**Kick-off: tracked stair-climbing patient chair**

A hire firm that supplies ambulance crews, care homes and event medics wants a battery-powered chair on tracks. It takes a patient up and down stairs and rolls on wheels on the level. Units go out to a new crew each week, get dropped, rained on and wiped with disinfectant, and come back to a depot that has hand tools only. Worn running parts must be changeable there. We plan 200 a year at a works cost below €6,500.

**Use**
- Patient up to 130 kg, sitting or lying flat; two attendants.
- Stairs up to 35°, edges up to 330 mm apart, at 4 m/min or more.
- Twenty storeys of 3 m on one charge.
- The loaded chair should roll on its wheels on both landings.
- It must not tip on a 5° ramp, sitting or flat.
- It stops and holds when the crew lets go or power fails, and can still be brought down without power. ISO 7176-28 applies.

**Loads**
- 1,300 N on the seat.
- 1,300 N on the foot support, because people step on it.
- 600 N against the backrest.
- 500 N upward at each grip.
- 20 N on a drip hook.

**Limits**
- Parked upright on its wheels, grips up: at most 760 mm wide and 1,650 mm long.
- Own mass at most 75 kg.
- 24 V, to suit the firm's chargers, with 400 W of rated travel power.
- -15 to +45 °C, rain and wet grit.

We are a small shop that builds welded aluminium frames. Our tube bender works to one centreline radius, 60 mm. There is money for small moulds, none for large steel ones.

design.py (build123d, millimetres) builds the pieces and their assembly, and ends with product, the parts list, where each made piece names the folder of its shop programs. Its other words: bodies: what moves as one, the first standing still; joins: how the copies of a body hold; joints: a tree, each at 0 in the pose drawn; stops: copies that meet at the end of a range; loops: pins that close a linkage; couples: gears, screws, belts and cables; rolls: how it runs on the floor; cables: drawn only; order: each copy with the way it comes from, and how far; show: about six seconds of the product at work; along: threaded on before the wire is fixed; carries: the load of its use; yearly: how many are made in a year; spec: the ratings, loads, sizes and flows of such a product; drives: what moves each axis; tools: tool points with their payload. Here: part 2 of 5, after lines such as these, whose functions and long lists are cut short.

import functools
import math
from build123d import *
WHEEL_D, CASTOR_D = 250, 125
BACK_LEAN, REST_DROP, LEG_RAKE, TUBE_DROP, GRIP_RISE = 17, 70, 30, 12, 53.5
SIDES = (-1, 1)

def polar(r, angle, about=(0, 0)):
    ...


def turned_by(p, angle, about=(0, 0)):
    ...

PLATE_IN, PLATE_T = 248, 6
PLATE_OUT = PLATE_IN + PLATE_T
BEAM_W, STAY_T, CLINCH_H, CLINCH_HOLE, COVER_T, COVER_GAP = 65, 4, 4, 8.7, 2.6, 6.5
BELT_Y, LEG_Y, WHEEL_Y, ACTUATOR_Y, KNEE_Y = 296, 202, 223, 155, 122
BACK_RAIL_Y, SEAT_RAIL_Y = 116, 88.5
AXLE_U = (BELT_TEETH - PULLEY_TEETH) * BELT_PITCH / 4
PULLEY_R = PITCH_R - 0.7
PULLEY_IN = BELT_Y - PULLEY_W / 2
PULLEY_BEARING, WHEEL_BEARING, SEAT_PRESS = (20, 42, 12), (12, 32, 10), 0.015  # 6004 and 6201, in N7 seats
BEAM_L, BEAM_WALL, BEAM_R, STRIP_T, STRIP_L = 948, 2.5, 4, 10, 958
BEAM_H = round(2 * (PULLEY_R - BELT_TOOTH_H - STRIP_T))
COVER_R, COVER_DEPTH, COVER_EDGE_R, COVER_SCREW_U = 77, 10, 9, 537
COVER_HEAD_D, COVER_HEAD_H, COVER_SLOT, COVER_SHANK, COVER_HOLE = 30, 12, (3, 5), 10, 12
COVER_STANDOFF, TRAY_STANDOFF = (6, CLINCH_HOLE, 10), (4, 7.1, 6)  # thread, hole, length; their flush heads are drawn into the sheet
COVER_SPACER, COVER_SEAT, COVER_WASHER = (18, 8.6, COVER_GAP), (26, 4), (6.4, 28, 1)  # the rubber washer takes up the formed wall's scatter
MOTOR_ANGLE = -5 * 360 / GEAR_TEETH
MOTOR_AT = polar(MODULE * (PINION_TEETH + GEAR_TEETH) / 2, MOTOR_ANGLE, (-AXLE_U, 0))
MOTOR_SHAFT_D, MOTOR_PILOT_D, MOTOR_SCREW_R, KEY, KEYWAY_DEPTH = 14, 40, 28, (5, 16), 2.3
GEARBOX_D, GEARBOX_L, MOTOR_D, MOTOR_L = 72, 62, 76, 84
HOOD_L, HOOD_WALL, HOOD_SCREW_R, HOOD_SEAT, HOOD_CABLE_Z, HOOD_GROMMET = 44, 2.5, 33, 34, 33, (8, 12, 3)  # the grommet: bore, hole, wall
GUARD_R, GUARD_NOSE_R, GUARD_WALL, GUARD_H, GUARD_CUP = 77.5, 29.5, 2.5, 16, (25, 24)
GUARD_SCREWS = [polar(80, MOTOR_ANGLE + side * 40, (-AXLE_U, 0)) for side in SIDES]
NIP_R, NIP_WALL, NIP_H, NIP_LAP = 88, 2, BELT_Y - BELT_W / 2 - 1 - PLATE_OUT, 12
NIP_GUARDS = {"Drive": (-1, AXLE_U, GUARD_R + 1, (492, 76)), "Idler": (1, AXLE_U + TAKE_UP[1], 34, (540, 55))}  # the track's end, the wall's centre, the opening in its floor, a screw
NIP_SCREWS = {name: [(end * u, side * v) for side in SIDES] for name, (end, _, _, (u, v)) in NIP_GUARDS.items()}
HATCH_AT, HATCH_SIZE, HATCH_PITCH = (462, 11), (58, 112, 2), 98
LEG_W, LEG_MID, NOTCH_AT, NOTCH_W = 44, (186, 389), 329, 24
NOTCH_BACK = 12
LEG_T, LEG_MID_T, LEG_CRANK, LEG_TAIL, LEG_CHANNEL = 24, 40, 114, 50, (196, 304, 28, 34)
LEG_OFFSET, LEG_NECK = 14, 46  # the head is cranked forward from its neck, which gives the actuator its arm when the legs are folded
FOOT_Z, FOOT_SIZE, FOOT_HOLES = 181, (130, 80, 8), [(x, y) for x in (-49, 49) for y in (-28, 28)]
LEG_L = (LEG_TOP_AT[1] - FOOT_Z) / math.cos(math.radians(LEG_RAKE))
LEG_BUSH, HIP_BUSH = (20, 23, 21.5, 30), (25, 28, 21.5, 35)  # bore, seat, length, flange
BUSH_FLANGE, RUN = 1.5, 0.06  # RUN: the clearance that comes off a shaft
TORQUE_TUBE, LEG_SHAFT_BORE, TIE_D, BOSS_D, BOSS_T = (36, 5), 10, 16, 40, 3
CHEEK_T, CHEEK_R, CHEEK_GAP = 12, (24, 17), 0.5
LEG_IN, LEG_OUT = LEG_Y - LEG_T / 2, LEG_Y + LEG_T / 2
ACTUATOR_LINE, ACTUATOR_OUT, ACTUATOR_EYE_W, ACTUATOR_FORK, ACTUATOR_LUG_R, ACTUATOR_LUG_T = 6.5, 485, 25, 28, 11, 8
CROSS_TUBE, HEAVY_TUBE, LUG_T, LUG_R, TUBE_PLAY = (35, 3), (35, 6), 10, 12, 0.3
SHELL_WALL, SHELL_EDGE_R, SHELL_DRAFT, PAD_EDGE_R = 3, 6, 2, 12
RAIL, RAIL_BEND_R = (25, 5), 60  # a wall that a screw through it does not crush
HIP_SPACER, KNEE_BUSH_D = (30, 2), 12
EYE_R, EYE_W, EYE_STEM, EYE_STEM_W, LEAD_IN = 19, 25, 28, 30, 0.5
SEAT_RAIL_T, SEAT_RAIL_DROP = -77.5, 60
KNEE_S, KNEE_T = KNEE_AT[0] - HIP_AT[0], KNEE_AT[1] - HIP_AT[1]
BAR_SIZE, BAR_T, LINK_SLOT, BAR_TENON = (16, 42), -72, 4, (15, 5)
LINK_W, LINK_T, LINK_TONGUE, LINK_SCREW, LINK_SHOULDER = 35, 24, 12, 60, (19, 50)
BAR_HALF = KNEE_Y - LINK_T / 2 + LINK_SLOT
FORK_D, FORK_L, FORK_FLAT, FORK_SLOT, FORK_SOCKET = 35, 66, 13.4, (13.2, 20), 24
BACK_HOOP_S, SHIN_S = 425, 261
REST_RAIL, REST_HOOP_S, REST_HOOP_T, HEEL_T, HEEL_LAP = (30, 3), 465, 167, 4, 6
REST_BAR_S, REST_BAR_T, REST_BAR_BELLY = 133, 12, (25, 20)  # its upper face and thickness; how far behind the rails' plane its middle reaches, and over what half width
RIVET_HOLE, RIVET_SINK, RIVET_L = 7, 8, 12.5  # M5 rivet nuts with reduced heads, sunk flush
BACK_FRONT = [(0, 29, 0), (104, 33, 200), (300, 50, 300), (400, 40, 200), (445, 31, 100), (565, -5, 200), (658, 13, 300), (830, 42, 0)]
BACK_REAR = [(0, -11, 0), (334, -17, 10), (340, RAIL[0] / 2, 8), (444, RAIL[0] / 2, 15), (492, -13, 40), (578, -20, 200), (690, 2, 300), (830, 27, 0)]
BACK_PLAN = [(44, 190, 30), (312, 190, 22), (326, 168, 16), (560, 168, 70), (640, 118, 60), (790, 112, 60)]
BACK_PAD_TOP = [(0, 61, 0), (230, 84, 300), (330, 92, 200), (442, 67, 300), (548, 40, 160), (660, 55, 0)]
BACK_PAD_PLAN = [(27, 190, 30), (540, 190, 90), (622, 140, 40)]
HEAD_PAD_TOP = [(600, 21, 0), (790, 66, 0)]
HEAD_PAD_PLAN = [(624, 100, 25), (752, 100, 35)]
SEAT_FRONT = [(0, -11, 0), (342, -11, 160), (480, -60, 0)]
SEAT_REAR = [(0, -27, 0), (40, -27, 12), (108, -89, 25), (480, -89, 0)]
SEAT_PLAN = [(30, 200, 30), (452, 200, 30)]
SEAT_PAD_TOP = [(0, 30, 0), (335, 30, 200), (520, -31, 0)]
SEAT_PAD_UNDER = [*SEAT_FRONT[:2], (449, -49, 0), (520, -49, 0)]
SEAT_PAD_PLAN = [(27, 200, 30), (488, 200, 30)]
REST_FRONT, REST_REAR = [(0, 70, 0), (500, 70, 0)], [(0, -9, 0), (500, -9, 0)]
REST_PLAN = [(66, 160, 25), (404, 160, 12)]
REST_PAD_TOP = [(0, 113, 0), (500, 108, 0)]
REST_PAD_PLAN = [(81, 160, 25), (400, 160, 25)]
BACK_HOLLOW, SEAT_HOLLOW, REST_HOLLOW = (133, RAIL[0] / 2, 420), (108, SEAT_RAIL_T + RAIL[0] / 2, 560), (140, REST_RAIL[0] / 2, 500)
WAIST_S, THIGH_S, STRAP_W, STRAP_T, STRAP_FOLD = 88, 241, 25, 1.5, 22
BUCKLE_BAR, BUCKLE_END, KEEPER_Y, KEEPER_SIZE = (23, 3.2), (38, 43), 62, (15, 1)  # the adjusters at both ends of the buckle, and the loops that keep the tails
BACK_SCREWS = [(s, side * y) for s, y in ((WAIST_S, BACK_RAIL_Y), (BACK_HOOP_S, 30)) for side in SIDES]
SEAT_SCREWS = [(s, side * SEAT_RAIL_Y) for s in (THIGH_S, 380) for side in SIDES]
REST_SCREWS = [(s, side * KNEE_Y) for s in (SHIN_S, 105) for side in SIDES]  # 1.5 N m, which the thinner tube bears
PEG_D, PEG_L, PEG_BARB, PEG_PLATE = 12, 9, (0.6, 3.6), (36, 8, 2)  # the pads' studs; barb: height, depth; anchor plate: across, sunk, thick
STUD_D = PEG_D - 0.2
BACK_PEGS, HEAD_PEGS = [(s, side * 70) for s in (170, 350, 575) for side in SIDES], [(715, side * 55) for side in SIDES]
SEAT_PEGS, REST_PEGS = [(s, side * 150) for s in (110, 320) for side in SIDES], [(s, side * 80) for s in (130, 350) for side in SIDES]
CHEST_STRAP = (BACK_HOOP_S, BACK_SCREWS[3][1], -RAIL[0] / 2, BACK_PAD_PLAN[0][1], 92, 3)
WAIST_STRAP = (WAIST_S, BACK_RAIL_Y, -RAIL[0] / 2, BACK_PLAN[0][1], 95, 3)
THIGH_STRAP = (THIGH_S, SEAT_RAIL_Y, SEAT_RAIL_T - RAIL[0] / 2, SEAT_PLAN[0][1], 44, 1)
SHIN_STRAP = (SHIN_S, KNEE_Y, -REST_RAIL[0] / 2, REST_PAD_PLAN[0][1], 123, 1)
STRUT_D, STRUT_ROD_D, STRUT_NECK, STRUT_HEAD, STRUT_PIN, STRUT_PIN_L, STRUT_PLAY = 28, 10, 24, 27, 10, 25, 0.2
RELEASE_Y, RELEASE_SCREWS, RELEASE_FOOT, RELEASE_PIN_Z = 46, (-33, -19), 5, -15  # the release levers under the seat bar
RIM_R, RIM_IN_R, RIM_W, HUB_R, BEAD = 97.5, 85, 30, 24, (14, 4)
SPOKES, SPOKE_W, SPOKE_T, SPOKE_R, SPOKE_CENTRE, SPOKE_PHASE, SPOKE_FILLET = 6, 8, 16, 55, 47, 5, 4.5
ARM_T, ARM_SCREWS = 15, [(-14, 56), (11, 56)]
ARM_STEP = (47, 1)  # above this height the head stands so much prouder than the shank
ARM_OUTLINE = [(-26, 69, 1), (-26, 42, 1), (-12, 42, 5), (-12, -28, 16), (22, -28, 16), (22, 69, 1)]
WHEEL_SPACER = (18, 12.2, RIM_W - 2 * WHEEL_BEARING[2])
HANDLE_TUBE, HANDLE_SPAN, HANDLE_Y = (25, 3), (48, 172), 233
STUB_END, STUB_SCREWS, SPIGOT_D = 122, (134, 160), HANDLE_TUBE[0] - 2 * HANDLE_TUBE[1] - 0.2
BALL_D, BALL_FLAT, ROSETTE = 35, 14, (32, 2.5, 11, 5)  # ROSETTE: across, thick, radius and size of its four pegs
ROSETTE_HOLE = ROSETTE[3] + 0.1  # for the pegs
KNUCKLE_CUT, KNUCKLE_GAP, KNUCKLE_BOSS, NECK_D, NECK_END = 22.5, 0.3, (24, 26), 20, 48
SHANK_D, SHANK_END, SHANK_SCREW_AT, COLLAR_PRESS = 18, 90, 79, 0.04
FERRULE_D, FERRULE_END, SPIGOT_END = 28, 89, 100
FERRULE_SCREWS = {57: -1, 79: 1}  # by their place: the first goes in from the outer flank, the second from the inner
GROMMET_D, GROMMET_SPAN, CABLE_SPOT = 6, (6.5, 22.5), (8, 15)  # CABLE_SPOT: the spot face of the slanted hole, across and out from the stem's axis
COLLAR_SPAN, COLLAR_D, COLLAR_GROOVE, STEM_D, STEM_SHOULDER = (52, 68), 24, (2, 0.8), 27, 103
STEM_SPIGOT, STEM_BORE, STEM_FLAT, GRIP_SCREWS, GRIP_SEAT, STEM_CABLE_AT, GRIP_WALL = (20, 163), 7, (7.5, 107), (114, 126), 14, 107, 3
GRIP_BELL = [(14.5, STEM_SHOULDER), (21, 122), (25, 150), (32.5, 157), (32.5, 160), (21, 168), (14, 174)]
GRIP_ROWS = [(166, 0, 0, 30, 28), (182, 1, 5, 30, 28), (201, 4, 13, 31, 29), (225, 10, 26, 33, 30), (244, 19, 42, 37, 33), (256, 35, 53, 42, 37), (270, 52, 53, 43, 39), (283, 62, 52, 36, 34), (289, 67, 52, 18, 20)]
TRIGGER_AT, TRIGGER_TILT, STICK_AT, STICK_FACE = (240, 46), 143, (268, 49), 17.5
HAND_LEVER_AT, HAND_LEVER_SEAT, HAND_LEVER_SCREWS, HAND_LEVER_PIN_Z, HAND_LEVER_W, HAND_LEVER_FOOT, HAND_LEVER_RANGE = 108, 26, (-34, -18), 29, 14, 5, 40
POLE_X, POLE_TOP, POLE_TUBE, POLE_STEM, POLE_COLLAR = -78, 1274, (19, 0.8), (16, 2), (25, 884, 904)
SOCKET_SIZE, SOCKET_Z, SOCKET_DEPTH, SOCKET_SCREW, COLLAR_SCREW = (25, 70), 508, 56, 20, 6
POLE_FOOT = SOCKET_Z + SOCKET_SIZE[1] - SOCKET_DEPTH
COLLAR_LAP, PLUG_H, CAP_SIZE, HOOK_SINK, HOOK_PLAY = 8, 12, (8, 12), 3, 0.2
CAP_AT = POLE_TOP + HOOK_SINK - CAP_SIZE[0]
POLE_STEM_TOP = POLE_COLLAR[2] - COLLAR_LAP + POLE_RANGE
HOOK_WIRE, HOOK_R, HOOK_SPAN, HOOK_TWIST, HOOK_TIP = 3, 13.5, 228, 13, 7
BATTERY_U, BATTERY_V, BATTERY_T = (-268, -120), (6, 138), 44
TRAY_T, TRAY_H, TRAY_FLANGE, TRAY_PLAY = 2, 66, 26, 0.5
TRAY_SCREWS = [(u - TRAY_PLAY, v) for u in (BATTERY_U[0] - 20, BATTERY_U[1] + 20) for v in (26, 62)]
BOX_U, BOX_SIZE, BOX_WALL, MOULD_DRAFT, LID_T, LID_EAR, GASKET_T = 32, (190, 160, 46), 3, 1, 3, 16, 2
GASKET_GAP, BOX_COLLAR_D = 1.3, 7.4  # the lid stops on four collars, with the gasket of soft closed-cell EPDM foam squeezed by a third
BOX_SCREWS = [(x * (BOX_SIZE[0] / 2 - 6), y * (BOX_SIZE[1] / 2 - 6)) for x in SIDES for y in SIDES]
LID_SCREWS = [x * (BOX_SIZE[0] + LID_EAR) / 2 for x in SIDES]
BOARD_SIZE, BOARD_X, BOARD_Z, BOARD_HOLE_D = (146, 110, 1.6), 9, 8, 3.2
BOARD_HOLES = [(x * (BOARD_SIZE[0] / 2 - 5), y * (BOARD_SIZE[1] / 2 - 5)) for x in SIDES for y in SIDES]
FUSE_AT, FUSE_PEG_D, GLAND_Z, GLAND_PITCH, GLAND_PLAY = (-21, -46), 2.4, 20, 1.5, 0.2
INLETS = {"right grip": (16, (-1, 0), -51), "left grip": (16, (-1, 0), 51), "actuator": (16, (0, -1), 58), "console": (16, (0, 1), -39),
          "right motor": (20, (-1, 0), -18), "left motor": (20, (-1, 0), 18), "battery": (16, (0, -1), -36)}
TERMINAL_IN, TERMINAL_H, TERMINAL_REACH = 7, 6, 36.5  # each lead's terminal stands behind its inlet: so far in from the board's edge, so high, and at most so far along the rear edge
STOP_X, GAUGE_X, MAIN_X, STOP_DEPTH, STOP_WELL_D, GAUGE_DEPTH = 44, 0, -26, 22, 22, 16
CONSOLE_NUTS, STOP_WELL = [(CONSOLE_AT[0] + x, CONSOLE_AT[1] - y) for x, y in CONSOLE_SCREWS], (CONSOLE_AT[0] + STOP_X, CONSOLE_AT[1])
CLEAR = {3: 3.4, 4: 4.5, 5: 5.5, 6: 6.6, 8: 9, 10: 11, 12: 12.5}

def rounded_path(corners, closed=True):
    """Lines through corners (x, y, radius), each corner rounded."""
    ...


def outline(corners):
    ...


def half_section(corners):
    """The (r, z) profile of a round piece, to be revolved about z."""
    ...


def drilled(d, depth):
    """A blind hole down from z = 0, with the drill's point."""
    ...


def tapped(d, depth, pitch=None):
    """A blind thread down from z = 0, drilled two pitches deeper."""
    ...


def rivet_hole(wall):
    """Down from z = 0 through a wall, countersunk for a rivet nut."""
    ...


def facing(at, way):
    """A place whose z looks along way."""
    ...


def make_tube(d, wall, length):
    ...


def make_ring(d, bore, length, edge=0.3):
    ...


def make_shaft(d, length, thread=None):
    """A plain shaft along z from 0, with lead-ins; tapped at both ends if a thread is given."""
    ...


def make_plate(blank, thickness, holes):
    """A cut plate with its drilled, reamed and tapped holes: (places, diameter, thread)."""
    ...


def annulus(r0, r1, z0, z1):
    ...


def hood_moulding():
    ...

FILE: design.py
def make_brake_hood():
    """Covers brake and encoder; the brake's lever stands out of its slot."""
    with BuildPart() as hood:
        add(hood_moulding())
        with Locations(facing((MOTOR_D / 2, 0, HOOD_CABLE_Z), (1, 0, 0))):
            Cylinder(HOOD_GROMMET[1] / 2, 12, mode=Mode.SUBTRACT)
    return hood.part


def guard_outline(inset):
    centres, big, small = math.dist(MOTOR_AT, (-AXLE_U, 0)), GUARD_R - inset, GUARD_NOSE_R - inset
    lean = math.degrees(math.acos((big - small) / centres))
    arcs = [[polar(big, a) for a in (lean, 180, -lean)], [polar(small, a, (centres, 0)) for a in (-lean, 0, lean)]]
    return Face(Wire([edge for k in (0, 1) for edge in (Edge.make_three_point_arc(*arcs[k]), Edge.make_line(arcs[k][2], arcs[1 - k][0]))]))


def make_gear_guard():
    """A wall round gear and pinion, roofed over where the pulley does not cover them; x runs from the axle to the motor."""
    motor, (cup_r, cup_h) = (math.dist(MOTOR_AT, (-AXLE_U, 0)), 0), GUARD_CUP
    with BuildPart() as guard:
        for inset, mode in ((0, Mode.ADD), (GUARD_WALL, Mode.SUBTRACT)):
            extrude(guard_outline(inset), GUARD_H - inset, dir=(0, 0, 1), mode=mode)
            with Locations(motor):
                Cylinder(cup_r - inset, cup_h - inset, align=(Align.CENTER, Align.CENTER, Align.MIN), mode=mode)
        Cylinder(GUARD_R - GUARD_WALL - 1, 3 * cup_h, mode=Mode.SUBTRACT)
        with Locations((0, 0, PULLEY_IN - PLATE_OUT - 1)):
            Cylinder(PULLEY_R + 1.5, cup_h, align=(Align.CENTER, Align.CENTER, Align.MIN), mode=Mode.SUBTRACT)
        with Locations(*[turned_by((u + AXLE_U, v), -MOTOR_ANGLE) for u, v in GUARD_SCREWS]):
            Cylinder(5, GUARD_H, align=(Align.CENTER, Align.CENTER, Align.MIN))
            Cylinder(2.5, 3 * GUARD_H, mode=Mode.SUBTRACT)
        with Locations(*[polar(MOTOR_SCREW_R, a + side * MOTOR_ANGLE, motor) for a in (45, 135, 225, 315) for side in SIDES]):  # over the heads of the motor's screws
            Cylinder(5.6, 2 * 3.6, mode=Mode.SUBTRACT)
    return guard.part


def make_nip_guard(name):
    """x = u and y = v; its floor lies on the side plate."""
    way, centre, opening, _ = NIP_GUARDS[name]
    start, beam_end, beam_top = BEAM_L / 2 - NIP_LAP, BEAM_L / 2 + 2, BEAM_H / 2 + 0.5
    bow = lambda foot, r: outline([(way * foot, -r), (way * (centre + r), -r, r), (way * (centre + r), r, r), (way * foot, r)])
    with BuildPart() as guard:
        extrude(bow(start, NIP_R), NIP_H)
        extrude(Pos(0, 0, NIP_WALL) * bow(start + NIP_WALL, NIP_R - NIP_WALL), NIP_H, mode=Mode.SUBTRACT)
        extrude(bow(beam_end, opening), NIP_H, mode=Mode.SUBTRACT)
        Box(2 * beam_end, 2 * beam_top, 3 * NIP_H, mode=Mode.SUBTRACT)
        with Locations(*NIP_SCREWS[name]):
            Cylinder(5, 10, align=(Align.CENTER, Align.CENTER, Align.MIN))
            Cylinder(2.5, 3 * NIP_H, mode=Mode.SUBTRACT)
    return guard.part


def make_drive_nip_guard():
    return make_nip_guard("Drive")


def make_idler_nip_guard():
    return make_nip_guard("Idler")


def hatch_blank():
    with BuildSketch() as blank:
        RectangleRounded(*HATCH_SIZE[:2], 8)
        with GridLocations(0, HATCH_PITCH, 1, 2):
            Circle(CLEAR[4] / 2, mode=Mode.SUBTRACT)
    return blank.sketch


def make_tensioner_hatch():
    return make_plate(hatch_blank(), HATCH_SIZE[2], [])


def make_cover_spacer():
    """The cover's seat, tight on its nut; its neck clears the axle's washer. z = 0 on the cover."""
    (neck, bore, length), (across_seat, thick) = COVER_SPACER, COVER_SEAT
    with BuildPart() as spacer:
        revolve(half_section([(bore / 2, 0), (across_seat / 2, 0), (across_seat / 2, thick), (neck / 2, thick), (neck / 2, length - 0.3), (neck / 2 - 0.3, length), (bore / 2, length)]), Axis.Z)
    return spacer.part


# ---------------------------------------------------------------- front wheels
def front_wheel_blank():
    seat, low = (WHEEL_BEARING[1] - SEAT_PRESS) / 2, (RIM_W - BEAD[0]) / 2
    lower = [(seat - 2.5, WHEEL_BEARING[2]), (seat, WHEEL_BEARING[2]), (seat, 0.5), (seat + 0.5, 0), (RIM_R, 0, 2), (RIM_R, low), (RIM_R - BEAD[1], low)]
    with BuildPart() as blank:
        revolve(half_section([*lower, *((c[0], RIM_W - c[1], *c[2:]) for c in lower[::-1])]), Axis.Z)
    return blank.part


@functools.cache
def spoke_window():
    """The opening between two curved spokes."""
    r = SPOKE_FILLET
    with BuildSketch() as core:
        Circle(RIM_IN_R - r)
        with Locations(polar(SPOKE_CENTRE, SPOKE_PHASE)):
            Circle(SPOKE_R - SPOKE_W / 2 - r, mode=Mode.INTERSECT)
        with Locations(polar(SPOKE_CENTRE, SPOKE_PHASE - 360 / SPOKES)):
            Circle(SPOKE_R + SPOKE_W / 2 + r, mode=Mode.SUBTRACT)
        Circle(HUB_R + r, mode=Mode.SUBTRACT)
    return Face(core.face().outer_wire().offset_2d(r))


def make_front_wheel():
    recess = (RIM_W - SPOKE_T) / 2
    with BuildPart() as wheel:
        add(front_wheel_blank())
        add([annulus(HUB_R - 1, RIM_IN_R + 1, z, z + recess) for z in (0, RIM_W - recess)], mode=Mode.SUBTRACT)
        with PolarLocations(0, SPOKES):
            add(Solid.extrude(spoke_window(), (0, 0, RIM_W)), mode=Mode.SUBTRACT)
    return wheel.part


def make_wheel_arm(side):
    """x forward and y up from the axle; the blind threads open toward the side plate."""
    inner = ARM_T * (side > 0)
    with BuildPart() as arm:
        extrude(outline(ARM_OUTLINE), ARM_T)
        with Locations((0, ARM_STEP[0], ARM_T - inner)):
            Box(WHEEL_D, WHEEL_D, 2 * ARM_STEP[1], align=(Align.CENTER, Align.MAX, Align.CENTER), mode=Mode.SUBTRACT)
        Cylinder(WHEEL_BEARING[0] / 2, 3 * ARM_T, mode=Mode.SUBTRACT)
        with Locations(*[facing((x, y, inner), (0, 0, side)) for x, y in ARM_SCREWS]):
            add(tapped(5, 10), mode=Mode.SUBTRACT)
    return arm.part


def make_right_wheel_arm():
    return make_wheel_arm(-1)


def make_left_wheel_arm():
    return make_wheel_arm(1)


def make_wheel_spacer():
    return make_ring(*WHEEL_SPACER)


# ---------------------------------------------------------------- castor legs (x down the leg's middle line from abreast of its pivot, y forward)
def leg_outline():
    half, slant = LEG_W / 2, LEG_W / 2 * math.tan(math.radians(LEG_RAKE))
    notch, floor = NOTCH_W / 2, NOTCH_BACK - half
    head = [(28, half, 8), (10, LEG_OFFSET + half, 18), (-10, LEG_OFFSET + half, 18), (-28, half, 8)]
    return outline([*head, (-LEG_TAIL, half, 4), (-LEG_TAIL, half - 18, 6), (0, LEG_OFFSET - half, 60), (LEG_NECK, -half, 40), (LEG_L + slant, -half), (LEG_L - slant, half), (NOTCH_AT + notch, half), (NOTCH_AT + notch, floor, notch),
                    (NOTCH_AT - notch, floor, notch), (NOTCH_AT - notch, half)])


def make_castor_leg():
    step, (start, end, width, depth) = (LEG_MID_T - LEG_T) / 2, LEG_CHANNEL
    with BuildPart() as leg:
        extrude(leg_outline(), LEG_MID_T / 2, both=True)
        for way in SIDES:  # thinner at both ends than round the notch
            for shoulder, far in zip(LEG_MID, (-LEG_L, 2 * LEG_L)):
                foot = shoulder + math.copysign(step, far)
                extrude(Plane.XZ * outline([(shoulder, way * LEG_MID_T / 2), (foot, way * LEG_T / 2), (far, way * LEG_T / 2), (far, way * LEG_MID_T / 2)]), LEG_W, both=True, mode=Mode.SUBTRACT)
        with BuildSketch(Plane.XZ.offset(-LEG_W / 2)):  # the channel in its front edge
            with Locations(((start + end) / 2, 0)):
                RectangleRounded(end - start, width, 10)
        extrude(amount=depth, mode=Mode.SUBTRACT)
        with Locations((0, LEG_OFFSET)):
            Cylinder(LEG_BUSH[1] / 2, 2 * LEG_MID_T, mode=Mode.SUBTRACT)
        with Locations((LEG_CRANK, 0)):
            Cylinder(TIE_D / 2, 2 * LEG_MID_T, mode=Mode.SUBTRACT)
    return leg.part


def make_torque_tube():
    return make_tube(*TORQUE_TUBE, 2 * LEG_IN)


def crank_cheek_blank():
    """With the left leg it makes a fork, so that the tie shaft is borne on both sides of the actuator's eye."""
    (head, nose), half = CHEEK_R, LEG_W / 2
    with BuildSketch() as blank:
        add(outline([(-4, LEG_OFFSET - head + 1), (LEG_NECK, -half, 40), (LEG_CRANK + nose, -nose, nose), (LEG_CRANK + nose, nose, nose), (LEG_NECK, half, 40), (32, half, 10), (14, LEG_OFFSET + 19)]))
        with Locations((0, LEG_OFFSET)):
            Circle(head)
            Circle((TORQUE_TUBE[0] + TUBE_PLAY) / 2, mode=Mode.SUBTRACT)
    return blank.sketch


def make_crank_cheek():
    return make_plate(crank_cheek_blank(), CHEEK_T, [([(LEG_CRANK, 0)], TIE_D, None)])


def foot_plate_blank():
    return outline([(x * FOOT_SIZE[0] / 2, y * FOOT_SIZE[1] / 2, 8) for x, y in ((-1, -1), (1, -1), (1, 1), (-1, 1))])


def make_foot_plate():
    return make_plate(foot_plate_blank(), FOOT_SIZE[2], [(FOOT_HOLES, 8, 8)])


def make_leg_shaft():
    """Thick tube, shut in by the two track beams; the stalled actuator bends it by 430 MPa."""
    length = 2 * PLATE_OUT - 0.4
    with BuildPart() as shaft:
        add(make_shaft(LEG_BUSH[0], length))
        Cylinder(LEG_SHAFT_BORE / 2, 3 * length, mode=Mode.SUBTRACT)
    return shaft.part


def make_leg_spacer():
    return make_ring(LEG_BUSH[3], LEG_BUSH[0] + 0.5, PLATE_IN - LEG_OUT - BUSH_FLANGE - 0.3)  # faced to suit the welded frame


def make_tie_shaft():
    """Between the crank cheek and the left leg the actuator bends it by 140 MPa under 130 kg, and by 270 when it stalls."""
    return make_shaft(TIE_D, 2 * LEG_OUT, 8)


def make_eye_spacer():
    return make_ring(TIE_D + 8, TIE_D + 0.5, LEG_IN - ACTUATOR_Y - ACTUATOR_EYE_W / 2 - 0.2)


def make_leg_boss():
    return make_ring(BOSS_D, CLEAR[8], BOSS_T, 1)


# ---------------------------------------------------------------- panel frames (x = s, z = t)
def make_hip_shaft():
    return make_shaft(HIP_BUSH[0], 2 * PLATE_OUT, 10)


def make_hip_spacer():
    return make_tube(*HIP_SPACER, PLATE_IN - BACK_RAIL_Y - EYE_W / 2 - BUSH_FLANGE - 0.5)  # cut to suit the welded frame


def hinge_eye_outline():
    with BuildSketch() as eye:
        add(outline([(-EYE_R, -EYE_R, EYE_R), (8, -EYE_R, EYE_R), (17, -EYE_STEM_W / 2, 6), (EYE_STEM, -EYE_STEM_W / 2), (EYE_STEM, EYE_STEM_W / 2), (17, EYE_STEM_W / 2, 6), (8, EYE_R, EYE_R), (-EYE_R, EYE_R, EYE_R)]))
    return eye.face()


def make_hinge_eye():
    with BuildPart() as eye:
        extrude(hinge_eye_outline(), EYE_W)
        with Locations((0, 0, EYE_W), facing((0, 0, 0), (0, 0, -1))):
            CounterSinkHole(HIP_BUSH[1] / 2, HIP_BUSH[1] / 2 + LEAD_IN, counter_sink_angle=90)
    return eye.part


def make_bent_tube(corners, tube, holes):
    """A tube bent at each corner, with cross holes along z."""
    with BuildPart() as rail:
        with BuildLine() as middle:
            FilletPolyline(*corners, radius=RAIL_BEND_R)
        path = middle.wire()
        with BuildSketch(Plane(path @ 0, z_dir=path % 0)):
            Circle(tube[0] / 2)
            Circle(tube[0] / 2 - tube[1], mode=Mode.SUBTRACT)
        sweep(path=path)
        with Locations(*holes):
            Cylinder(CLEAR[5] / 2, 2 * tube[0], mode=Mode.SUBTRACT)
    return rail.part


BACK_HOOP = [(s, side * BACK_RAIL_Y, 0) for side in SIDES for s in (EYE_STEM, BACK_HOOP_S)[::-side]]
REST_HOOP = [(s, side * KNEE_Y, t) for side in SIDES for s, t in ((FORK_L - FORK_SOCKET, 0), (REST_HOOP_S, 0), (REST_HOOP_S, REST_HOOP_T))[::-side]]
SEAT_RAIL = [(s, 0, t) for s, t in (polar(EYE_STEM, -SEAT_RAIL_DROP), (-SEAT_RAIL_T / math.tan(math.radians(SEAT_RAIL_DROP)), SEAT_RAIL_T), (KNEE_S - BAR_SIZE[0] / 2, SEAT_RAIL_T))]


def make_back_hoop():
    return make_bent_tube(BACK_HOOP, RAIL, BACK_SCREWS)


def make_rest_hoop():
    return make_bent_tube(REST_HOOP, REST_RAIL, REST_SCREWS)


def rest_bar_blank():
    """x across the chair, y = t; a saddle for each rail."""
    r, (deep, half) = REST_RAIL[0] / 2, REST_BAR_BELLY
    with BuildSketch() as blank:
        add(outline([(-KNEE_Y + 5, r), (-KNEE_Y + 5, -r), (-half, -deep, 60), (half, -deep, 60), (KNEE_Y - 5, -r), (KNEE_Y - 5, r)]))
        with GridLocations(2 * KNEE_Y, 0, 2, 1):
            Circle(r, mode=Mode.SUBTRACT)
    return blank.sketch


def make_rest_bar():
    return make_plate(rest_bar_blank(), REST_BAR_T, [])


def heel_plate_blank():
    """x across the chair, y = t; it lies on the hoop's forward bow."""
    half, front, r = KNEE_Y + HEEL_LAP, REST_HOOP_T + HEEL_LAP, RAIL_BEND_R + HEEL_LAP
    return outline([(-half, RAIL_BEND_R, 3), (half, RAIL_BEND_R, 3), (half, front, r), (-half, front, r)])


def make_heel_plate():
    return make_plate(heel_plate_blank(), HEEL_T, [])


def make_seat_rail():
    return make_bent_tube(SEAT_RAIL, RAIL, [(s, 0, SEAT_RAIL_T) for s, _ in SEAT_SCREWS[::2]])


def make_seat_bar():
    """Flat bar across the seat's front; its milled ends sit in the slots of the knee links."""
    with BuildPart() as bar:
        Box(BAR_SIZE[0], 2 * (BAR_HALF - BAR_TENON[1]), BAR_SIZE[1])
        Box(BAR_TENON[0], 2 * BAR_HALF, BAR_SIZE[1])
        with Locations(*[facing((0, side * BAR_HALF, KNEE_T + LINK_SCREW - BAR_T), (0, side, 0)) for side in SIDES]):
            add(tapped(8, 20), mode=Mode.SUBTRACT)
        with Locations(*[facing((0, side * (RELEASE_Y + y), -BAR_SIZE[1] / 2), (0, 0, -1)) for side in SIDES for y in RELEASE_SCREWS]):
            add(tapped(4, 10), mode=Mode.SUBTRACT)
    return bar.part


def knee_link_outline():
    half, lobe = LINK_W / 2, 11
    return outline([(-half, 12, 30), (-14, -14, 13), (14, -14, 13), (half, 12, 30), (half, LINK_SHOULDER[1], 1.5), (lobe, LINK_SHOULDER[1], 4.5), (lobe, LINK_SCREW + lobe, lobe), (-lobe, LINK_SCREW + lobe, lobe),
                    (-lobe, LINK_SHOULDER[1], 4.5), (-half, LINK_SHOULDER[1], 1.5)])


def make_knee_link():
    """y up from the knee pin, z outward."""
    low, step = LINK_SHOULDER[0], (LINK_T - LINK_TONGUE) / 2
    with BuildPart() as link:
        extrude(knee_link_outline(), LINK_T / 2, both=True)
        for way in SIDES:
            extrude(Plane.YZ * outline([(low + step, way * LINK_T / 2), (low, way * LINK_TONGUE / 2), (-LINK_W, way * LINK_TONGUE / 2), (-LINK_W, way * LINK_T / 2)]), LINK_W, both=True, mode=Mode.SUBTRACT)
        with Locations((0, 0, -LINK_T / 2)):  # the slot for the seat bar
            Box(BAR_TENON[0] + 0.1, 4 * LINK_SCREW, 2 * LINK_SLOT, mode=Mode.SUBTRACT)
        Cylinder(KNEE_BUSH_D / 2, 2 * LINK_T, mode=Mode.SUBTRACT)
        with Locations((0, LINK_SCREW)):
            Cylinder(CLEAR[8] / 2, 2 * LINK_T, mode=Mode.SUBTRACT)
    return link.part


def knee_fork_blank():
    r, socket = FORK_D / 2, REST_RAIL[0] / 2 + 0.1
    with BuildPart() as blank:
        revolve(half_section([(0, -r), (r, -r, r), (r, FORK_L - 0.5), (r - 0.5, FORK_L), (socket + 0.5, FORK_L), (socket, FORK_L - 0.5), (socket, FORK_L - FORK_SOCKET), (0, FORK_L - FORK_SOCKET)]), Axis.Z)
    return blank.part


def make_knee_fork():
    """z down the leg rest from the knee pin, which lies along y with its head at +y."""
    with BuildPart() as fork:
        add(knee_fork_blank())
        with Locations((0, 0, FORK_SLOT[1])):
            Box(2 * FORK_D, FORK_SLOT[0], 2 * FORK_D, align=(Align.CENTER, Align.CENTER, Align.MAX), mode=Mode.SUBTRACT)
        with Locations(facing((0, FORK_FLAT, 0), (0, 1, 0))):
            Cylinder(10, 10, align=(Align.CENTER, Align.CENTER, Align.MIN), mode=Mode.SUBTRACT)
            Cylinder(STRUT_PIN / 2, FORK_D / 2 + 4, mode=Mode.SUBTRACT)
            Cylinder(4, 3 * FORK_D, mode=Mode.SUBTRACT)
    return fork.part


# ---------------------------------------------------------------- shells, pads and straps (x along the panel, z toward the patient)
def band(front, rear, inset=0.0):
    """All that lies between two side-view lines, right across the chair."""
    face = outline([*rear, *front[::-1]])
    if inset:
        face = Face(face.outer_wire().offset_2d(-inset))
    return Solid.extrude(Plane.XZ.offset(-300) * face, (0, -600, 0))


def plan_at(plan, t, inset):
    """A plan outline, both halves, at height t and drawn in by inset."""
    wire = rounded_path([*((s, -y, r) for s, y, r in plan), *plan[::-1]])
    return Pos(0, 0, t) * Face(wire.offset_2d(-inset) if abs(inset) > 1e-6 else wire)


def drafted(plan, wide_t, narrow_t, inset=0.0):
    """A plan, full size at wide_t, with draft toward narrow_t."""
    lean = abs(wide_t - narrow_t) * math.tan(math.radians(SHELL_DRAFT))
    face = plan_at(plan, wide_t, inset)
    return Solid.extrude_taper(face if (face.normal_at().Z > 0) == (narrow_t > wide_t) else -face, (0, 0, narrow_t - wide_t), math.degrees(math.atan(lean / abs(wide_t - narrow_t))))


def creases(solid):
    """The edges at which two faces meet at an angle."""
    faces_of = {}
    for face in solid.faces():
        for edge in face.edges():
            faces_of.setdefault(edge, []).append(face)
    return [e for e, pair in faces_of.items() if len(pair) == 2 and pair[0].normal_at(e @ 0.5).dot(pair[1].normal_at(e @ 0.5)) < 0.95]


def shell_body(front, rear, plan, hollow, inset=0.0):
    """A panel's outer form; with inset, the room inside its wall."""
    half, floor, end = hollow
    top, bottom = max(c[1] for c in front) + 1, min(c[1] for c in rear) - 1
    with BuildPart() as body:
        add(drafted(plan, top, bottom, inset))
        add(band(front, rear, inset), mode=Mode.INTERSECT)
        fillet(creases(body.part), SHELL_EDGE_R - inset)
        recess = drafted([(-80, half, 40), (end, half, 40)], bottom, floor + inset, -inset)
        add(recess.fillet(3 + inset, recess.edges().group_by(Axis.Z)[-1]), mode=Mode.SUBTRACT)
    return body.part


def height_at(line, s):
    """The t of a side-view line at s."""
    return rounded_path(line, closed=False).distance_to_with_closest_points(Edge.make_line((s, -300), (s, 300)))[1].Y


def make_shell(front, rear, plan, hollow, screws, pegs, wells=()):
    with BuildPart() as shell:
        add(shell_body(front, rear, plan, hollow))
        add(shell_body(front, rear, plan, hollow, SHELL_WALL), mode=Mode.SUBTRACT)
        with Locations(*[facing((s, y, hollow[1]), (0, 0, -1)) for s, y in screws]):
            add(rivet_hole(SHELL_WALL), mode=Mode.SUBTRACT)
        with Locations(*[(s, y, height_at(front, s) - 1) for s, y in pegs]):  # for the pad's studs
            Cylinder(PEG_D / 2, 13, mode=Mode.SUBTRACT)
        for at in wells:  # for the stop button's body
            with Locations((*at, hollow[1])):
                Cylinder(STOP_WELL_D / 2, 3 * SHELL_WALL, mode=Mode.SUBTRACT)
    return shell.part

def make_shell_foam(front, rear, plan, hollow, screws, pegs, wells=()):
    """Rigid foam, poured through a stud's hole: it carries the patient from the front skin to the rails, at 0.07 of its 0.25 MPa."""
    with BuildPart() as foam:
        add(shell_body(front, rear, plan, hollow, SHELL_WALL))
        with Locations(*[(s, y, hollow[1]) for s, y in screws]):
            Cylinder(RIVET_HOLE / 2, 2 * (RIVET_L + 3), mode=Mode.SUBTRACT)
        with Locations(*stud_places(front, pegs)):
            Cylinder(PEG_D / 2 + PEG_BARB[0], 2 * PEG_L, mode=Mode.SUBTRACT)
        for at in wells:
            with Locations((*at, hollow[1])):
                Cylinder(STOP_WELL_D / 2, 2 * STOP_DEPTH, mode=Mode.SUBTRACT)
    return foam.part


SHELLS = {"Back": (BACK_FRONT, BACK_REAR, BACK_PLAN, BACK_HOLLOW, BACK_SCREWS + CONSOLE_NUTS, BACK_PEGS + HEAD_PEGS, [STOP_WELL]),
          "Seat": (SEAT_FRONT, SEAT_REAR, SEAT_PLAN, SEAT_HOLLOW, SEAT_SCREWS, SEAT_PEGS),
          "Rest": (REST_FRONT, REST_REAR, REST_PLAN, REST_HOLLOW, REST_SCREWS, REST_PEGS)}
FILLED, RAIL_SCREWS = ("Back", "Seat"), 4  # the backrest's further screws hold the console


def make_back_shell():
    return make_shell(*SHELLS["Back"])


def make_seat_shell():
    """It lies on both rails along their length, at 5 MPa in its floor; the screws only keep it there."""
    return make_shell(*SHELLS["Seat"])


def make_rest_shell():
    return make_shell(*SHELLS["Rest"])


@functools.cache
def make_pad_stud():
    """Foamed into a pad by its anchor plate; its fins snap behind the shell's wall. z = 0 on the pad's underside."""
    r, (barb, deep), (plate, sunk, thick) = STUD_D / 2, PEG_BARB, PEG_PLATE
    fin = lambda z: [(r - 2, z + 0.8), (r - 2, z), (r + barb, z), (r + barb, z - 0.4)]
    with BuildPart() as stud:
        revolve(half_section([(0, sunk + thick), (plate / 2, sunk + thick), (plate / 2, sunk), (r, sunk), (r, 0.8 - deep), *fin(-deep), *fin(-deep - 2.4), (r - 2, -PEG_L), (0, -PEG_L)]), Axis.Z)
    return stud.part


def stud_places(under, pegs):
    """On a slope, a stud goes by the low edge of its hole."""
    return [Pos(s, y, min(height_at(under, s + side * PEG_D / 2) for side in SIDES)) for s, y in pegs]


def pad_body(top, under, plan):
    low, high = min(c[1] for c in under) - 5, max(c[1] for c in top) + 5
    with BuildPart() as pad:
        add(drafted(plan, low, high))
        add(band(top, [(top[0][0], low - 50, 0), (top[-1][0], low - 50, 0)]), mode=Mode.INTERSECT)
        fillet([e for e in creases(pad.part) if e.center().Z > low + 0.5], PAD_EDGE_R)
        add(band(under, [(under[0][0], low - 50, 0), (under[-1][0], low - 50, 0)]), mode=Mode.SUBTRACT)
    return pad.part


def make_pad(top, under, plan, pegs):
    with BuildPart() as pad:
        add(pad_body(top, under, plan))
        with Locations(*stud_places(under, pegs)):
            add(make_pad_stud(), mode=Mode.SUBTRACT)
    return pad.part


PADS = {"Back": (BACK_PAD_TOP, BACK_FRONT, BACK_PAD_PLAN, BACK_PEGS), "Head": (HEAD_PAD_TOP, BACK_FRONT, HEAD_PAD_PLAN, HEAD_PEGS),
        "Seat": (SEAT_PAD_TOP, SEAT_PAD_UNDER, SEAT_PAD_PLAN, SEAT_PEGS), "Rest": (REST_PAD_TOP, REST_FRONT, REST_PAD_PLAN, REST_PEGS)}


def make_back_pad():
    return make_pad(*PADS["Back"])


def make_head_pad():
    return make_pad(*PADS["Head"])


def make_seat_pad():
    return make_pad(*PADS["Seat"])


def make_rest_pad():
    return make_pad(*PADS["Rest"])


def strap_stack(strap):
    """The strap, with its tail folded on it."""
    return strap[5] * (BUCKLE_BAR[1] + STRAP_T) + 2 * STRAP_T + 0.1


def strap_corners(strap):
    """The middle line of half a strap as (y, t, radius): from behind the frame, round the panel and the adjuster's bar, under its end bar, and on as a folded tail."""
    _, _, back, half, front, folds = strap
    t, (reach, bar) = STRAP_T, BUCKLE_BAR
    low, r, flank = front - strap_stack(strap) + t / 2, (bar + t) / 2, half + 0.3 + t / 2
    tail, turns = low + t + 0.1, (half - STRAP_FOLD, BUCKLE_END[1] + 4)
    return [(0, back - t / 2, 0), (flank, back - t / 2, 9), (flank, low, 15), (reach - r, low, r), (reach - r, low + 2 * r, r), (reach + 4, low + 2 * r, 5), (reach + 12, tail, 5),
            *((turns[k % 2], tail + 2 * r * layer, r) for k in range(folds) for layer in (k, k + 1)), (turns[folds % 2], tail + 2 * r * folds, 0)]


def make_strap(strap):
    """One length right round panel and frame; two screws only keep it in its place."""
    half, t = strap_corners(strap)[1:], STRAP_T
    path = Plane.YZ * rounded_path([*((-y, z, r) for y, z, r in half[::-1]), *half], closed=False)
    with BuildPart() as webbing:
        with BuildSketch(Plane(path @ 0, x_dir=(1, 0, 0), z_dir=path % 0)):
            Rectangle(STRAP_W, t)
        sweep(path=path)
        with Locations(*[(0, side * strap[1], strap[2]) for side in SIDES]):
            Cylinder(CLEAR[5] / 2, 4 * t, mode=Mode.SUBTRACT)
    return webbing.part


def make_chest_strap():
    return make_strap(CHEST_STRAP)


def make_waist_strap():
    return make_strap(WAIST_STRAP)


def make_thigh_strap():
    return make_strap(THIGH_STRAP)


def make_shin_strap():
    return make_strap(SHIN_STRAP)


def cover_body(inset=0.0):
    with BuildPart() as body:
        with BuildSketch(Plane.XY.offset(COVER_T - inset)):
            SlotCenterToCenter(2 * AXLE_U, 2 * (COVER_R - inset))
        extrude(amount=-25, taper=-4)
        fillet(body.edges().group_by(Axis.Z)[-1], COVER_EDGE_R - inset)
    return body.part


def make_side_cover():
    with BuildPart() as cover:
        add(cover_body())
        add(cover_body(COVER_T), mode=Mode.SUBTRACT)
        split(bisect_by=Plane.XY.offset(COVER_T - COVER_DEPTH), keep=Keep.TOP)
        with Locations(*[(side * COVER_SCREW_U, 0) for side in SIDES]):  # wide, for the idler's take-up and for heat
            Cylinder(COVER_HOLE / 2, 3 * COVER_T, mode=Mode.SUBTRACT)
    return cover.part


def grip_body(inset=0.0):
    rows = GRIP_ROWS[:-1] if inset else GRIP_ROWS
    planes = [Plane((b, 0, a), x_dir=(math.cos(math.radians(tilt)), 0, -math.sin(math.radians(tilt))), z_dir=(math.sin(math.radians(tilt)), 0, math.cos(math.radians(tilt)))) for a, b, tilt, _, _ in rows]
    return Solid.make_loft([Wire(Edge.make_ellipse(max(row[3], row[4]) / 2 - inset, min(row[3], row[4]) / 2 - inset, plane)) for row, plane in zip(rows, planes)])


def make_grip(side):
    """Pistol grip on its bell; z along the stem from the elbow, x forward. The thumb stick sits on the flank that looks inward."""
    (r0, z0), (r1, z1), (r2, z2), *flange = GRIP_BELL
    bore, floor = STEM_SPIGOT[0] / 2 + 0.15, STEM_SPIGOT[1] + 0.5
    with BuildPart() as grip:
        with BuildSketch(Plane.XZ):
            with BuildLine():
                ThreePointArc((r0, z0), (r1, z1), (r2, z2))
                Polyline((r2, z2), *flange, (0, flange[-1][1]), (0, z0), (r0, z0))
            make_face()
        revolve(axis=Axis.Z)
        add(grip_body())
        add(grip_body(GRIP_WALL + 1), mode=Mode.SUBTRACT)
        revolve(half_section([(0, z0), (bore + 0.7, z0), (bore, z0 + 0.7), (bore, z1 + 11), (r1 - 1.5, z1 + 16), (r2 - 3.5, z2 - 2), (bore, z2 + 4), (bore, floor), (STEM_BORE, floor), (STEM_BORE, floor + 6),
                              (0, floor + 6)]), Axis.Z, mode=Mode.SUBTRACT)
        with Locations((0, side * (STEM_FLAT[0] + 0.15 + 2), STEM_FLAT[1] + 1)):  # lies on the stem's flat
            Box(14, 4, STEM_SPIGOT[1] - STEM_FLAT[1] - 1, align=(Align.CENTER, Align.CENTER, Align.MIN))
        with Locations(*[facing((0, -side * GRIP_SEAT, a), (0, -side, 0)) for a in GRIP_SCREWS]):
            Cylinder(CLEAR[4] / 2, 14, mode=Mode.SUBTRACT)
            Cylinder(4.5, 10, align=(Align.CENTER, Align.CENTER, Align.MIN), mode=Mode.SUBTRACT)
        if side > 0:  # the hand lever's seat
            with BuildSketch(hand_lever_place()):
                with Locations((0, sum(HAND_LEVER_SCREWS) / 2)):
                    SlotCenterToCenter(HAND_LEVER_SCREWS[1] - HAND_LEVER_SCREWS[0], HAND_LEVER_W, rotation=90)
            extrude(amount=-11)
            with Locations(*[hand_lever_place() * Pos(0, y) for y in HAND_LEVER_SCREWS]):
                Cylinder(2.5, 9, align=(Align.CENTER, Align.CENTER, Align.MAX), mode=Mode.SUBTRACT)
        for place, seat, hole in ((stick_place(side), 12, 8), (trigger_place(), 7.5, 5)):
            with Locations(place):
                Cylinder(seat, 5, align=(Align.CENTER, Align.CENTER, Align.MAX))
                Cylinder(seat, 8, align=(Align.CENTER, Align.CENTER, Align.MIN), mode=Mode.SUBTRACT)
                Cylinder(hole + 0.1, 20, mode=Mode.SUBTRACT)
                with Locations((0, 0, -5)):
                    Cylinder(hole + 1, 9.5, align=(Align.CENTER, Align.CENTER, Align.MAX), mode=Mode.SUBTRACT)
    return grip.part


def stick_place(side):
    return facing((STICK_AT[1], -side * STICK_FACE, STICK_AT[0]), (0, -side, 0))


def hand_lever_place():
    return Pos(0, HAND_LEVER_SEAT, HAND_LEVER_AT) * Rot(-90, 0, 0)


def trigger_place():
    return Pos(TRIGGER_AT[1], 0, TRIGGER_AT[0]) * Rot(0, TRIGGER_TILT, 0)


def make_right_grip():
    return make_grip(-1)


def make_left_grip():
    return make_grip(1)


# ---------------------------------------------------------------- handles (z along the arm from the elbow, whose pin lies along y)
TUBE_HOLES = FERRULE_SCREWS | dict.fromkeys(STUB_SCREWS, 1)


def make_handle_tube():
    start, end = HANDLE_SPAN
    with BuildPart() as tube:
        add(make_tube(*HANDLE_TUBE, end - start))
        with Locations(*[facing((0, 0, a - start), (0, flank, 0)) for a, flank in TUBE_HOLES.items()]):  # +y looks inward
            Cylinder(CLEAR[5] / 2, HANDLE_TUBE[0], align=(Align.CENTER, Align.CENTER, Align.MIN), mode=Mode.SUBTRACT)
    return tube.part


def ferrule_blank():
    bore, r, length = HANDLE_TUBE[0] / 2 + 0.1, FERRULE_D / 2, FERRULE_END - NECK_END
    with BuildPart() as blank:
        revolve(half_section([(bore, 0), (r - 0.5, 0), (r, 0.5), (r, 15), (r + 1, 16), (r + 1, 22), (r, 23), (r, length - 0.5), (r - 0.5, length), (bore, length)]), Axis.Z)
    return blank.part


def make_handle_ferrule():
    with BuildPart() as ferrule:
        add(ferrule_blank())
        with Locations(*[facing((0, flank * HANDLE_TUBE[0] / 2, a - NECK_END), (0, 1, 0)) for a, flank in FERRULE_SCREWS.items()]):
            Cylinder(CLEAR[5] / 2, HANDLE_TUBE[0], mode=Mode.SUBTRACT)
    return ferrule.part


ROSETTE_PEGS = [polar(ROSETTE[2], a) for a in (45, 135, 225, 315)]


def knuckle_blank(upper):
    r, boss, step, neck, spigot = BALL_D / 2, KNUCKLE_BOSS[0] / 2, KNUCKLE_BOSS[1], NECK_D / 2, SPIGOT_D / 2
    seat, shank = (SHANK_D + COLLAR_PRESS) / 2, (SHANK_D - RUN) / 2
    tail = ([(boss, step), (seat, step + 3, 3), (seat, COLLAR_SPAN[1] - 1), (shank, COLLAR_SPAN[1] - 0.5), (shank, SHANK_END - 1), (shank - 1, SHANK_END), (0, SHANK_END)] if upper
            else [(boss, step), (neck, step + 2, 3), (neck, NECK_END), (spigot, NECK_END), (spigot, SPIGOT_END - 1), (spigot - 1, SPIGOT_END), (0, SPIGOT_END)])
    root = (boss, math.sqrt(r * r - boss * boss))
    with BuildPart() as blank:
        with BuildSketch(Plane.XZ):
            with BuildLine():
                ThreePointArc((0, -r), (r, 0), root)
                add(rounded_path([root, *tail, (0, -r)], closed=False))
            make_face()
        revolve(axis=Axis.Z)
    return blank.part


def make_knuckle(upper):
    """Half of an elbow: the ball is cut away on +y, where its serrated plate is sunk."""
    face = -ROSETTE[1]
    with BuildPart() as knuckle:
        add(knuckle_blank(upper))
        for y, r in ((-KNUCKLE_GAP, KNUCKLE_CUT), (face, ROSETTE[0] / 2 + 0.1)):
            with Locations(facing((0, y, 0), (0, 1, 0))):
                Cylinder(r, BALL_D, align=(Align.CENTER, Align.CENTER, Align.MIN), mode=Mode.SUBTRACT)
        with Locations(facing((0, 0, 0), (0, 1, 0))):
            Cylinder(4.1 if upper else 4, 2 * BALL_D, mode=Mode.SUBTRACT)
        with Locations(facing((0, -BALL_FLAT, 0), (0, -1, 0))):
            Cylinder(BALL_D, 10, align=(Align.CENTER, Align.CENTER, Align.MIN), mode=Mode.SUBTRACT)
        with Locations(*[facing((x, face, z), (0, 1, 0)) for x, z in ROSETTE_PEGS]):  # for the plate's pegs
            add(drilled(ROSETTE_HOLE, 5), mode=Mode.SUBTRACT)
        with Locations(*[facing((0, 0, a), (0, 1, 0)) for a in ([SHANK_SCREW_AT] if upper else FERRULE_SCREWS)]):
            Cylinder(2.5, BALL_D, mode=Mode.SUBTRACT)
    return knuckle.part


def make_lower_knuckle():
    return make_knuckle(False)


def make_upper_knuckle():
    return make_knuckle(True)


def make_stem_collar():
    """The shoulder on which the stem stands."""
    length, (wide, deep) = COLLAR_SPAN[1] - COLLAR_SPAN[0], COLLAR_GROOVE
    with BuildPart() as collar:
        add(make_ring(COLLAR_D, SHANK_D, length, 1))
        add(annulus(COLLAR_D / 2 - deep, COLLAR_D, (length - wide) / 2, (length + wide) / 2), mode=Mode.SUBTRACT)
    return collar.part


def grip_stem_blank():
    """Bored for the knuckle's shank, and from there on for the cable."""
    low, r, (spigot, top), seat, bore = COLLAR_SPAN[1], STEM_D / 2, (STEM_SPIGOT[0] / 2, STEM_SPIGOT[1]), SHANK_D / 2, STEM_BORE / 2
    with BuildPart() as blank:
        revolve(half_section([(seat + LEAD_IN, low), (r - 1, low), (r, low + 1), (r, STEM_SHOULDER - 1), (r - 1, STEM_SHOULDER), (spigot, STEM_SHOULDER, 0.6), (spigot, top - 1), (spigot - 1, top),
                              (bore, top), (bore, SHANK_END + 1), (seat, SHANK_END + 1), (seat, low + LEAD_IN)]), Axis.Z)
    return blank.part


def make_grip_stem():
    with BuildPart() as stem:
        add(grip_stem_blank())
        with Locations((0, -STEM_FLAT[0], STEM_FLAT[1])):  # keys the grip
            Box(STEM_D, STEM_D, STEM_SPIGOT[1], align=(Align.CENTER, Align.MAX, Align.MIN), mode=Mode.SUBTRACT)
        for a, d, slant in ((STEM_CABLE_AT, GROMMET_D, -1), (SHANK_SCREW_AT, CLEAR[5], 0), *((a, 4, 0) for a in GRIP_SCREWS)):  # the cable comes in at 45 degrees
            with Locations(facing((0, 0, a), (0, 1, slant))):
                Cylinder(d / 2, STEM_D, align=(Align.CENTER, Align.CENTER, Align.MIN), mode=Mode.SUBTRACT)
        with Locations(facing((0, 0, STEM_CABLE_AT), (0, 1, -1)) * Pos(0, 0, CABLE_SPOT[1])):  # the drill starts square on this spot face
            Cylinder(CABLE_SPOT[0] / 2, STEM_D, align=(Align.CENTER, Align.CENTER, Align.MIN), mode=Mode.SUBTRACT)
    return stem.part


# ---------------------------------------------------------------- drip pole
def make_pole_socket():
    size, height = SOCKET_SIZE
    with BuildPart() as socket:
        Box(size, size, height, align=(Align.CENTER, Align.CENTER, Align.MIN))
        with Locations((0, 0, height)):
            Cylinder(POLE_STEM[0] / 2 + 0.1, SOCKET_DEPTH, align=(Align.CENTER, Align.CENTER, Align.MAX), mode=Mode.SUBTRACT)
        with Locations(facing((0, -size / 2, height - SOCKET_SCREW), (0, -1, 0))):
            Cylinder(2, size, mode=Mode.SUBTRACT)
    return socket.part


def make_pole_stem():
    return make_tube(*POLE_STEM, POLE_STEM_TOP - POLE_FOOT)


def make_pole_tube():
    return make_tube(*POLE_TUBE, CAP_AT - (POLE_COLLAR[2] - COLLAR_LAP))


def pole_collar_blank():
    r, height, bore, seat = POLE_COLLAR[0] / 2, POLE_COLLAR[2] - POLE_COLLAR[1], POLE_STEM[0] / 2 + 0.1, POLE_TUBE[0] / 2 + 0.05
    with BuildPart() as blank:
        revolve(half_section([(bore, 0), (r - 0.5, 0), (r, 0.5), (r, height - 0.5), (r - 0.5, height), (seat, height), (seat, height - COLLAR_LAP), (bore, height - COLLAR_LAP)]), Axis.Z)
    return blank.part


def make_pole_collar():
    with BuildPart() as collar:
        add(pole_collar_blank())
        with Locations(facing((0, POLE_COLLAR[0] / 2, COLLAR_SCREW), (0, 1, 0))):  # for the clamp screw
            Cylinder(2, POLE_COLLAR[0], mode=Mode.SUBTRACT)
    return collar.part


PLUG_L = CAP_AT - CAP_SIZE[1] - POLE_STEM_TOP


def make_pole_plug():
    """Guides the upper tube, and is its stop both ways."""
    head, spigot = POLE_TUBE[0] / 2 - POLE_TUBE[1] - 0.1, POLE_STEM[0] / 2 - POLE_STEM[1] - 0.05
    with BuildPart() as plug:
        revolve(half_section([(0, -2 * PLUG_H), (spigot - 0.7, -2 * PLUG_H), (spigot, 0.7 - 2 * PLUG_H), (spigot, 0), (head, 0), (head, PLUG_L - 1), (head - 1, PLUG_L), (0, PLUG_L)]), Axis.Z)
    return plug.part


def pole_cap_blank():
    r, spigot, (high, deep) = POLE_TUBE[0] / 2, POLE_TUBE[0] / 2 - POLE_TUBE[1] - 0.05, CAP_SIZE
    with BuildPart() as blank:
        revolve(half_section([(0, -deep), (spigot - 0.7, -deep), (spigot, 0.7 - deep), (spigot, 0), (r, 0), (r, high - 0.5), (r - 0.5, high), (0, high)]), Axis.Z)
    return blank.part


def make_pole_cap():
    with BuildPart() as cap:
        add(pole_cap_blank())
        with Locations((0, HOOK_PLAY / 2, POLE_TOP - CAP_AT - HOOK_WIRE / 2)):  # the hook wire's bed
            Box(2 * POLE_TUBE[0], HOOK_WIRE + HOOK_PLAY, CAP_SIZE[0], align=(Align.CENTER, Align.CENTER, Align.MIN), mode=Mode.SUBTRACT)
        with Locations(facing((0, POLE_TUBE[0] / 2, POLE_TOP - CAP_AT), (0, 1, 0))):  # a set screw holds the wire, which a weld would soften
            add(tapped(4, POLE_TUBE[0] / 2), mode=Mode.SUBTRACT)
    return cap.part


def hook_path():
    """One wire with a pigtail at each end; each curls down, round and up past the bar. Tips and curls run outward from the bar."""
    reach = HOOK_SPAN / 2 - HOOK_R - HOOK_WIRE / 2
    twisted = Pos(reach, 0, -2 * HOOK_R) * Rot(-HOOK_TWIST, 0, 0)
    half = [Edge.make_three_point_arc((reach, 0, 0), (reach + HOOK_R, 0, -HOOK_R), (reach, 0, -2 * HOOK_R)),
            twisted * Edge.make_tangent_arc((0, 0, 0), (-1, 0, 0), (-HOOK_R, 0, HOOK_R)), twisted * Edge.make_line((-HOOK_R, 0, HOOK_R), (-HOOK_R, 0, 2 * HOOK_R + HOOK_TIP))]
    return [*(Rot(0, 0, 180) * e for e in half[::-1]), Edge.make_line((-reach, 0, 0), (reach, 0, 0)), *half]


def make_pole_hook():
    path = Wire(hook_path())
    with BuildPart() as hook:
        with BuildSketch(Plane(path @ 0, z_dir=path % 0)):
            Circle(HOOK_WIRE / 2)
        sweep(path=path)
    return hook.part


# ---------------------------------------------------------------- battery tray, controller and console
TRAY_INNER = (BATTERY_U[1] - BATTERY_U[0] + 2 * TRAY_PLAY, BATTERY_T + TRAY_PLAY)
TRAY_MID = sum(BATTERY_U) / 2
TRAY_CENTRE = TRAY_MID - TRAY_PLAY
TRAY_BOTTOM, TRAY_TAB, TRAY_TAB_GAP, TRAY_LOW, TRAY_CLAMP = BATTERY_V[0], 100, 6, BATTERY_V[0] + 8, (44, 22)


def make_battery_tray():
    """A hat section with a tab under the pack; x up the track from its middle, y = v, z inward from the side plate."""
    half, deep, t = TRAY_INNER[0] / 2, TRAY_INNER[1], TRAY_T
    right = [(half + TRAY_FLANGE + t, 0), (half + TRAY_FLANGE + t, t), (half + t, t, t), (half + t, deep + t, 2 * t)]
    inner = [(half, deep, t), (half, 0, 2 * t)]
    hat = [*right, *((-c[0], *c[1:]) for c in right[::-1]), *((-c[0], *c[1:]) for c in inner[::-1]), *inner]
    with BuildPart() as tray:
        extrude(Plane.XZ.offset(-TRAY_LOW) * outline(hat), TRAY_H, dir=(0, 1, 0))
        extrude(Plane.YZ * outline([(TRAY_LOW, deep), (TRAY_LOW, deep + t), (TRAY_BOTTOM - t, deep + t, 2 * t), (TRAY_BOTTOM - t, TRAY_TAB_GAP), (TRAY_BOTTOM, TRAY_TAB_GAP), (TRAY_BOTTOM, deep, t)]), TRAY_TAB / 2, both=True)
        with Locations(*[(TRAY_CENTRE - u, v) for u, v in TRAY_SCREWS]):
            Cylinder(CLEAR[5] / 2, 4 * t, mode=Mode.SUBTRACT)
        with Locations(facing((half, *TRAY_CLAMP), (1, 0, 0))):
            Cylinder(TRAY_STANDOFF[1] / 2, 4 * t, mode=Mode.SUBTRACT)
    return tray.part


def inlet_place(name):
    """On the box's outer face."""
    _, (x, y), at = INLETS[name]
    lean, z = math.tan(math.radians(MOULD_DRAFT)), GLAND_Z - BOX_SIZE[2]
    return Plane((x * (BOX_SIZE[0] / 2 + lean * z) if x else at, y * (BOX_SIZE[1] / 2 + lean * z) if y else at, z), x_dir=(lean * x, lean * y, 1), z_dir=(x, y, -lean)).location


def terminal_at(name):
    """On the board."""
    _, (x, y), at = INLETS[name]
    return (x * (BOARD_SIZE[0] / 2 - TERMINAL_IN) if x else at - BOARD_X, y * (BOARD_SIZE[1] / 2 - TERMINAL_IN) if y else math.copysign(min(abs(at), TERMINAL_REACH), at))


def post(r, foot, top):
    """A drafted round boss that is r at its top."""
    return Solid.revolve(half_section([(0, foot), (r + abs(top - foot) * math.tan(math.radians(MOULD_DRAFT)), foot), (r, top), (0, top)]), 360, Axis.Z)


def box_body(inset=0):
    """z = 0 is the rim; with inset, the room inside the wall."""
    with BuildPart() as body:
        with BuildSketch():
            RectangleRounded(BOX_SIZE[0] - 2 * inset, BOX_SIZE[1] - 2 * inset, 6 - inset)
        extrude(amount=inset - BOX_SIZE[2], taper=MOULD_DRAFT)
        fillet(body.edges().group_by(Axis.Z)[0], 4.5 - inset)
    return body.part


def box_moulding():
    floor = BOX_WALL - BOX_SIZE[2]
    with BuildPart() as box:
        add(box_body())
        add(box_body(BOX_WALL), mode=Mode.SUBTRACT)
        with Locations(*BOX_SCREWS):
            add(post(5.2, floor - 1, 0))
        with Locations(*[(BOARD_X + x, y) for x, y in BOARD_HOLES]):
            add(post(3, floor - 1, BOARD_Z - BOX_SIZE[2]))
        add(box_body(), mode=Mode.INTERSECT)
        with Locations(*BOX_SCREWS):
            add(post(BOX_COLLAR_D / 2, 0, GASKET_GAP))
            cored = [(0, GASKET_GAP), (2.5, GASKET_GAP), (2.5, -9), (2.1, -12), (1.8, floor + 2), (0, floor + 2)]
            add(Solid.revolve(half_section(cored), 360, Axis.Z), mode=Mode.SUBTRACT)
        with Locations(*[(BOARD_X + x, y, BOARD_Z - BOX_SIZE[2]) for x, y in BOARD_HOLES]):
            Cylinder(1.15, 5.8, align=(Align.CENTER, Align.CENTER, Align.MAX), mode=Mode.SUBTRACT)
    return box.part


def make_controller_box():
    with BuildPart() as box:
        add(box_moulding())
        for name, (d, *_) in INLETS.items():
            with Locations(inlet_place(name)):
                Cylinder((d + GLAND_PLAY) / 2, 3 * BOX_WALL, mode=Mode.SUBTRACT)
    return box.part


def lid_blank():
    with BuildSketch() as blank:
        RectangleRounded(BOX_SIZE[0], BOX_SIZE[1], 6)
        RectangleRounded(BOX_SIZE[0] + 2 * LID_EAR + 2, 30, 6)
        with Locations(*BOX_SCREWS):
            Circle(CLEAR[4] / 2, mode=Mode.SUBTRACT)
        with Locations(*[(x, 0) for x in LID_SCREWS]):
            Circle(CLEAR[5] / 2, mode=Mode.SUBTRACT)
    return blank.sketch
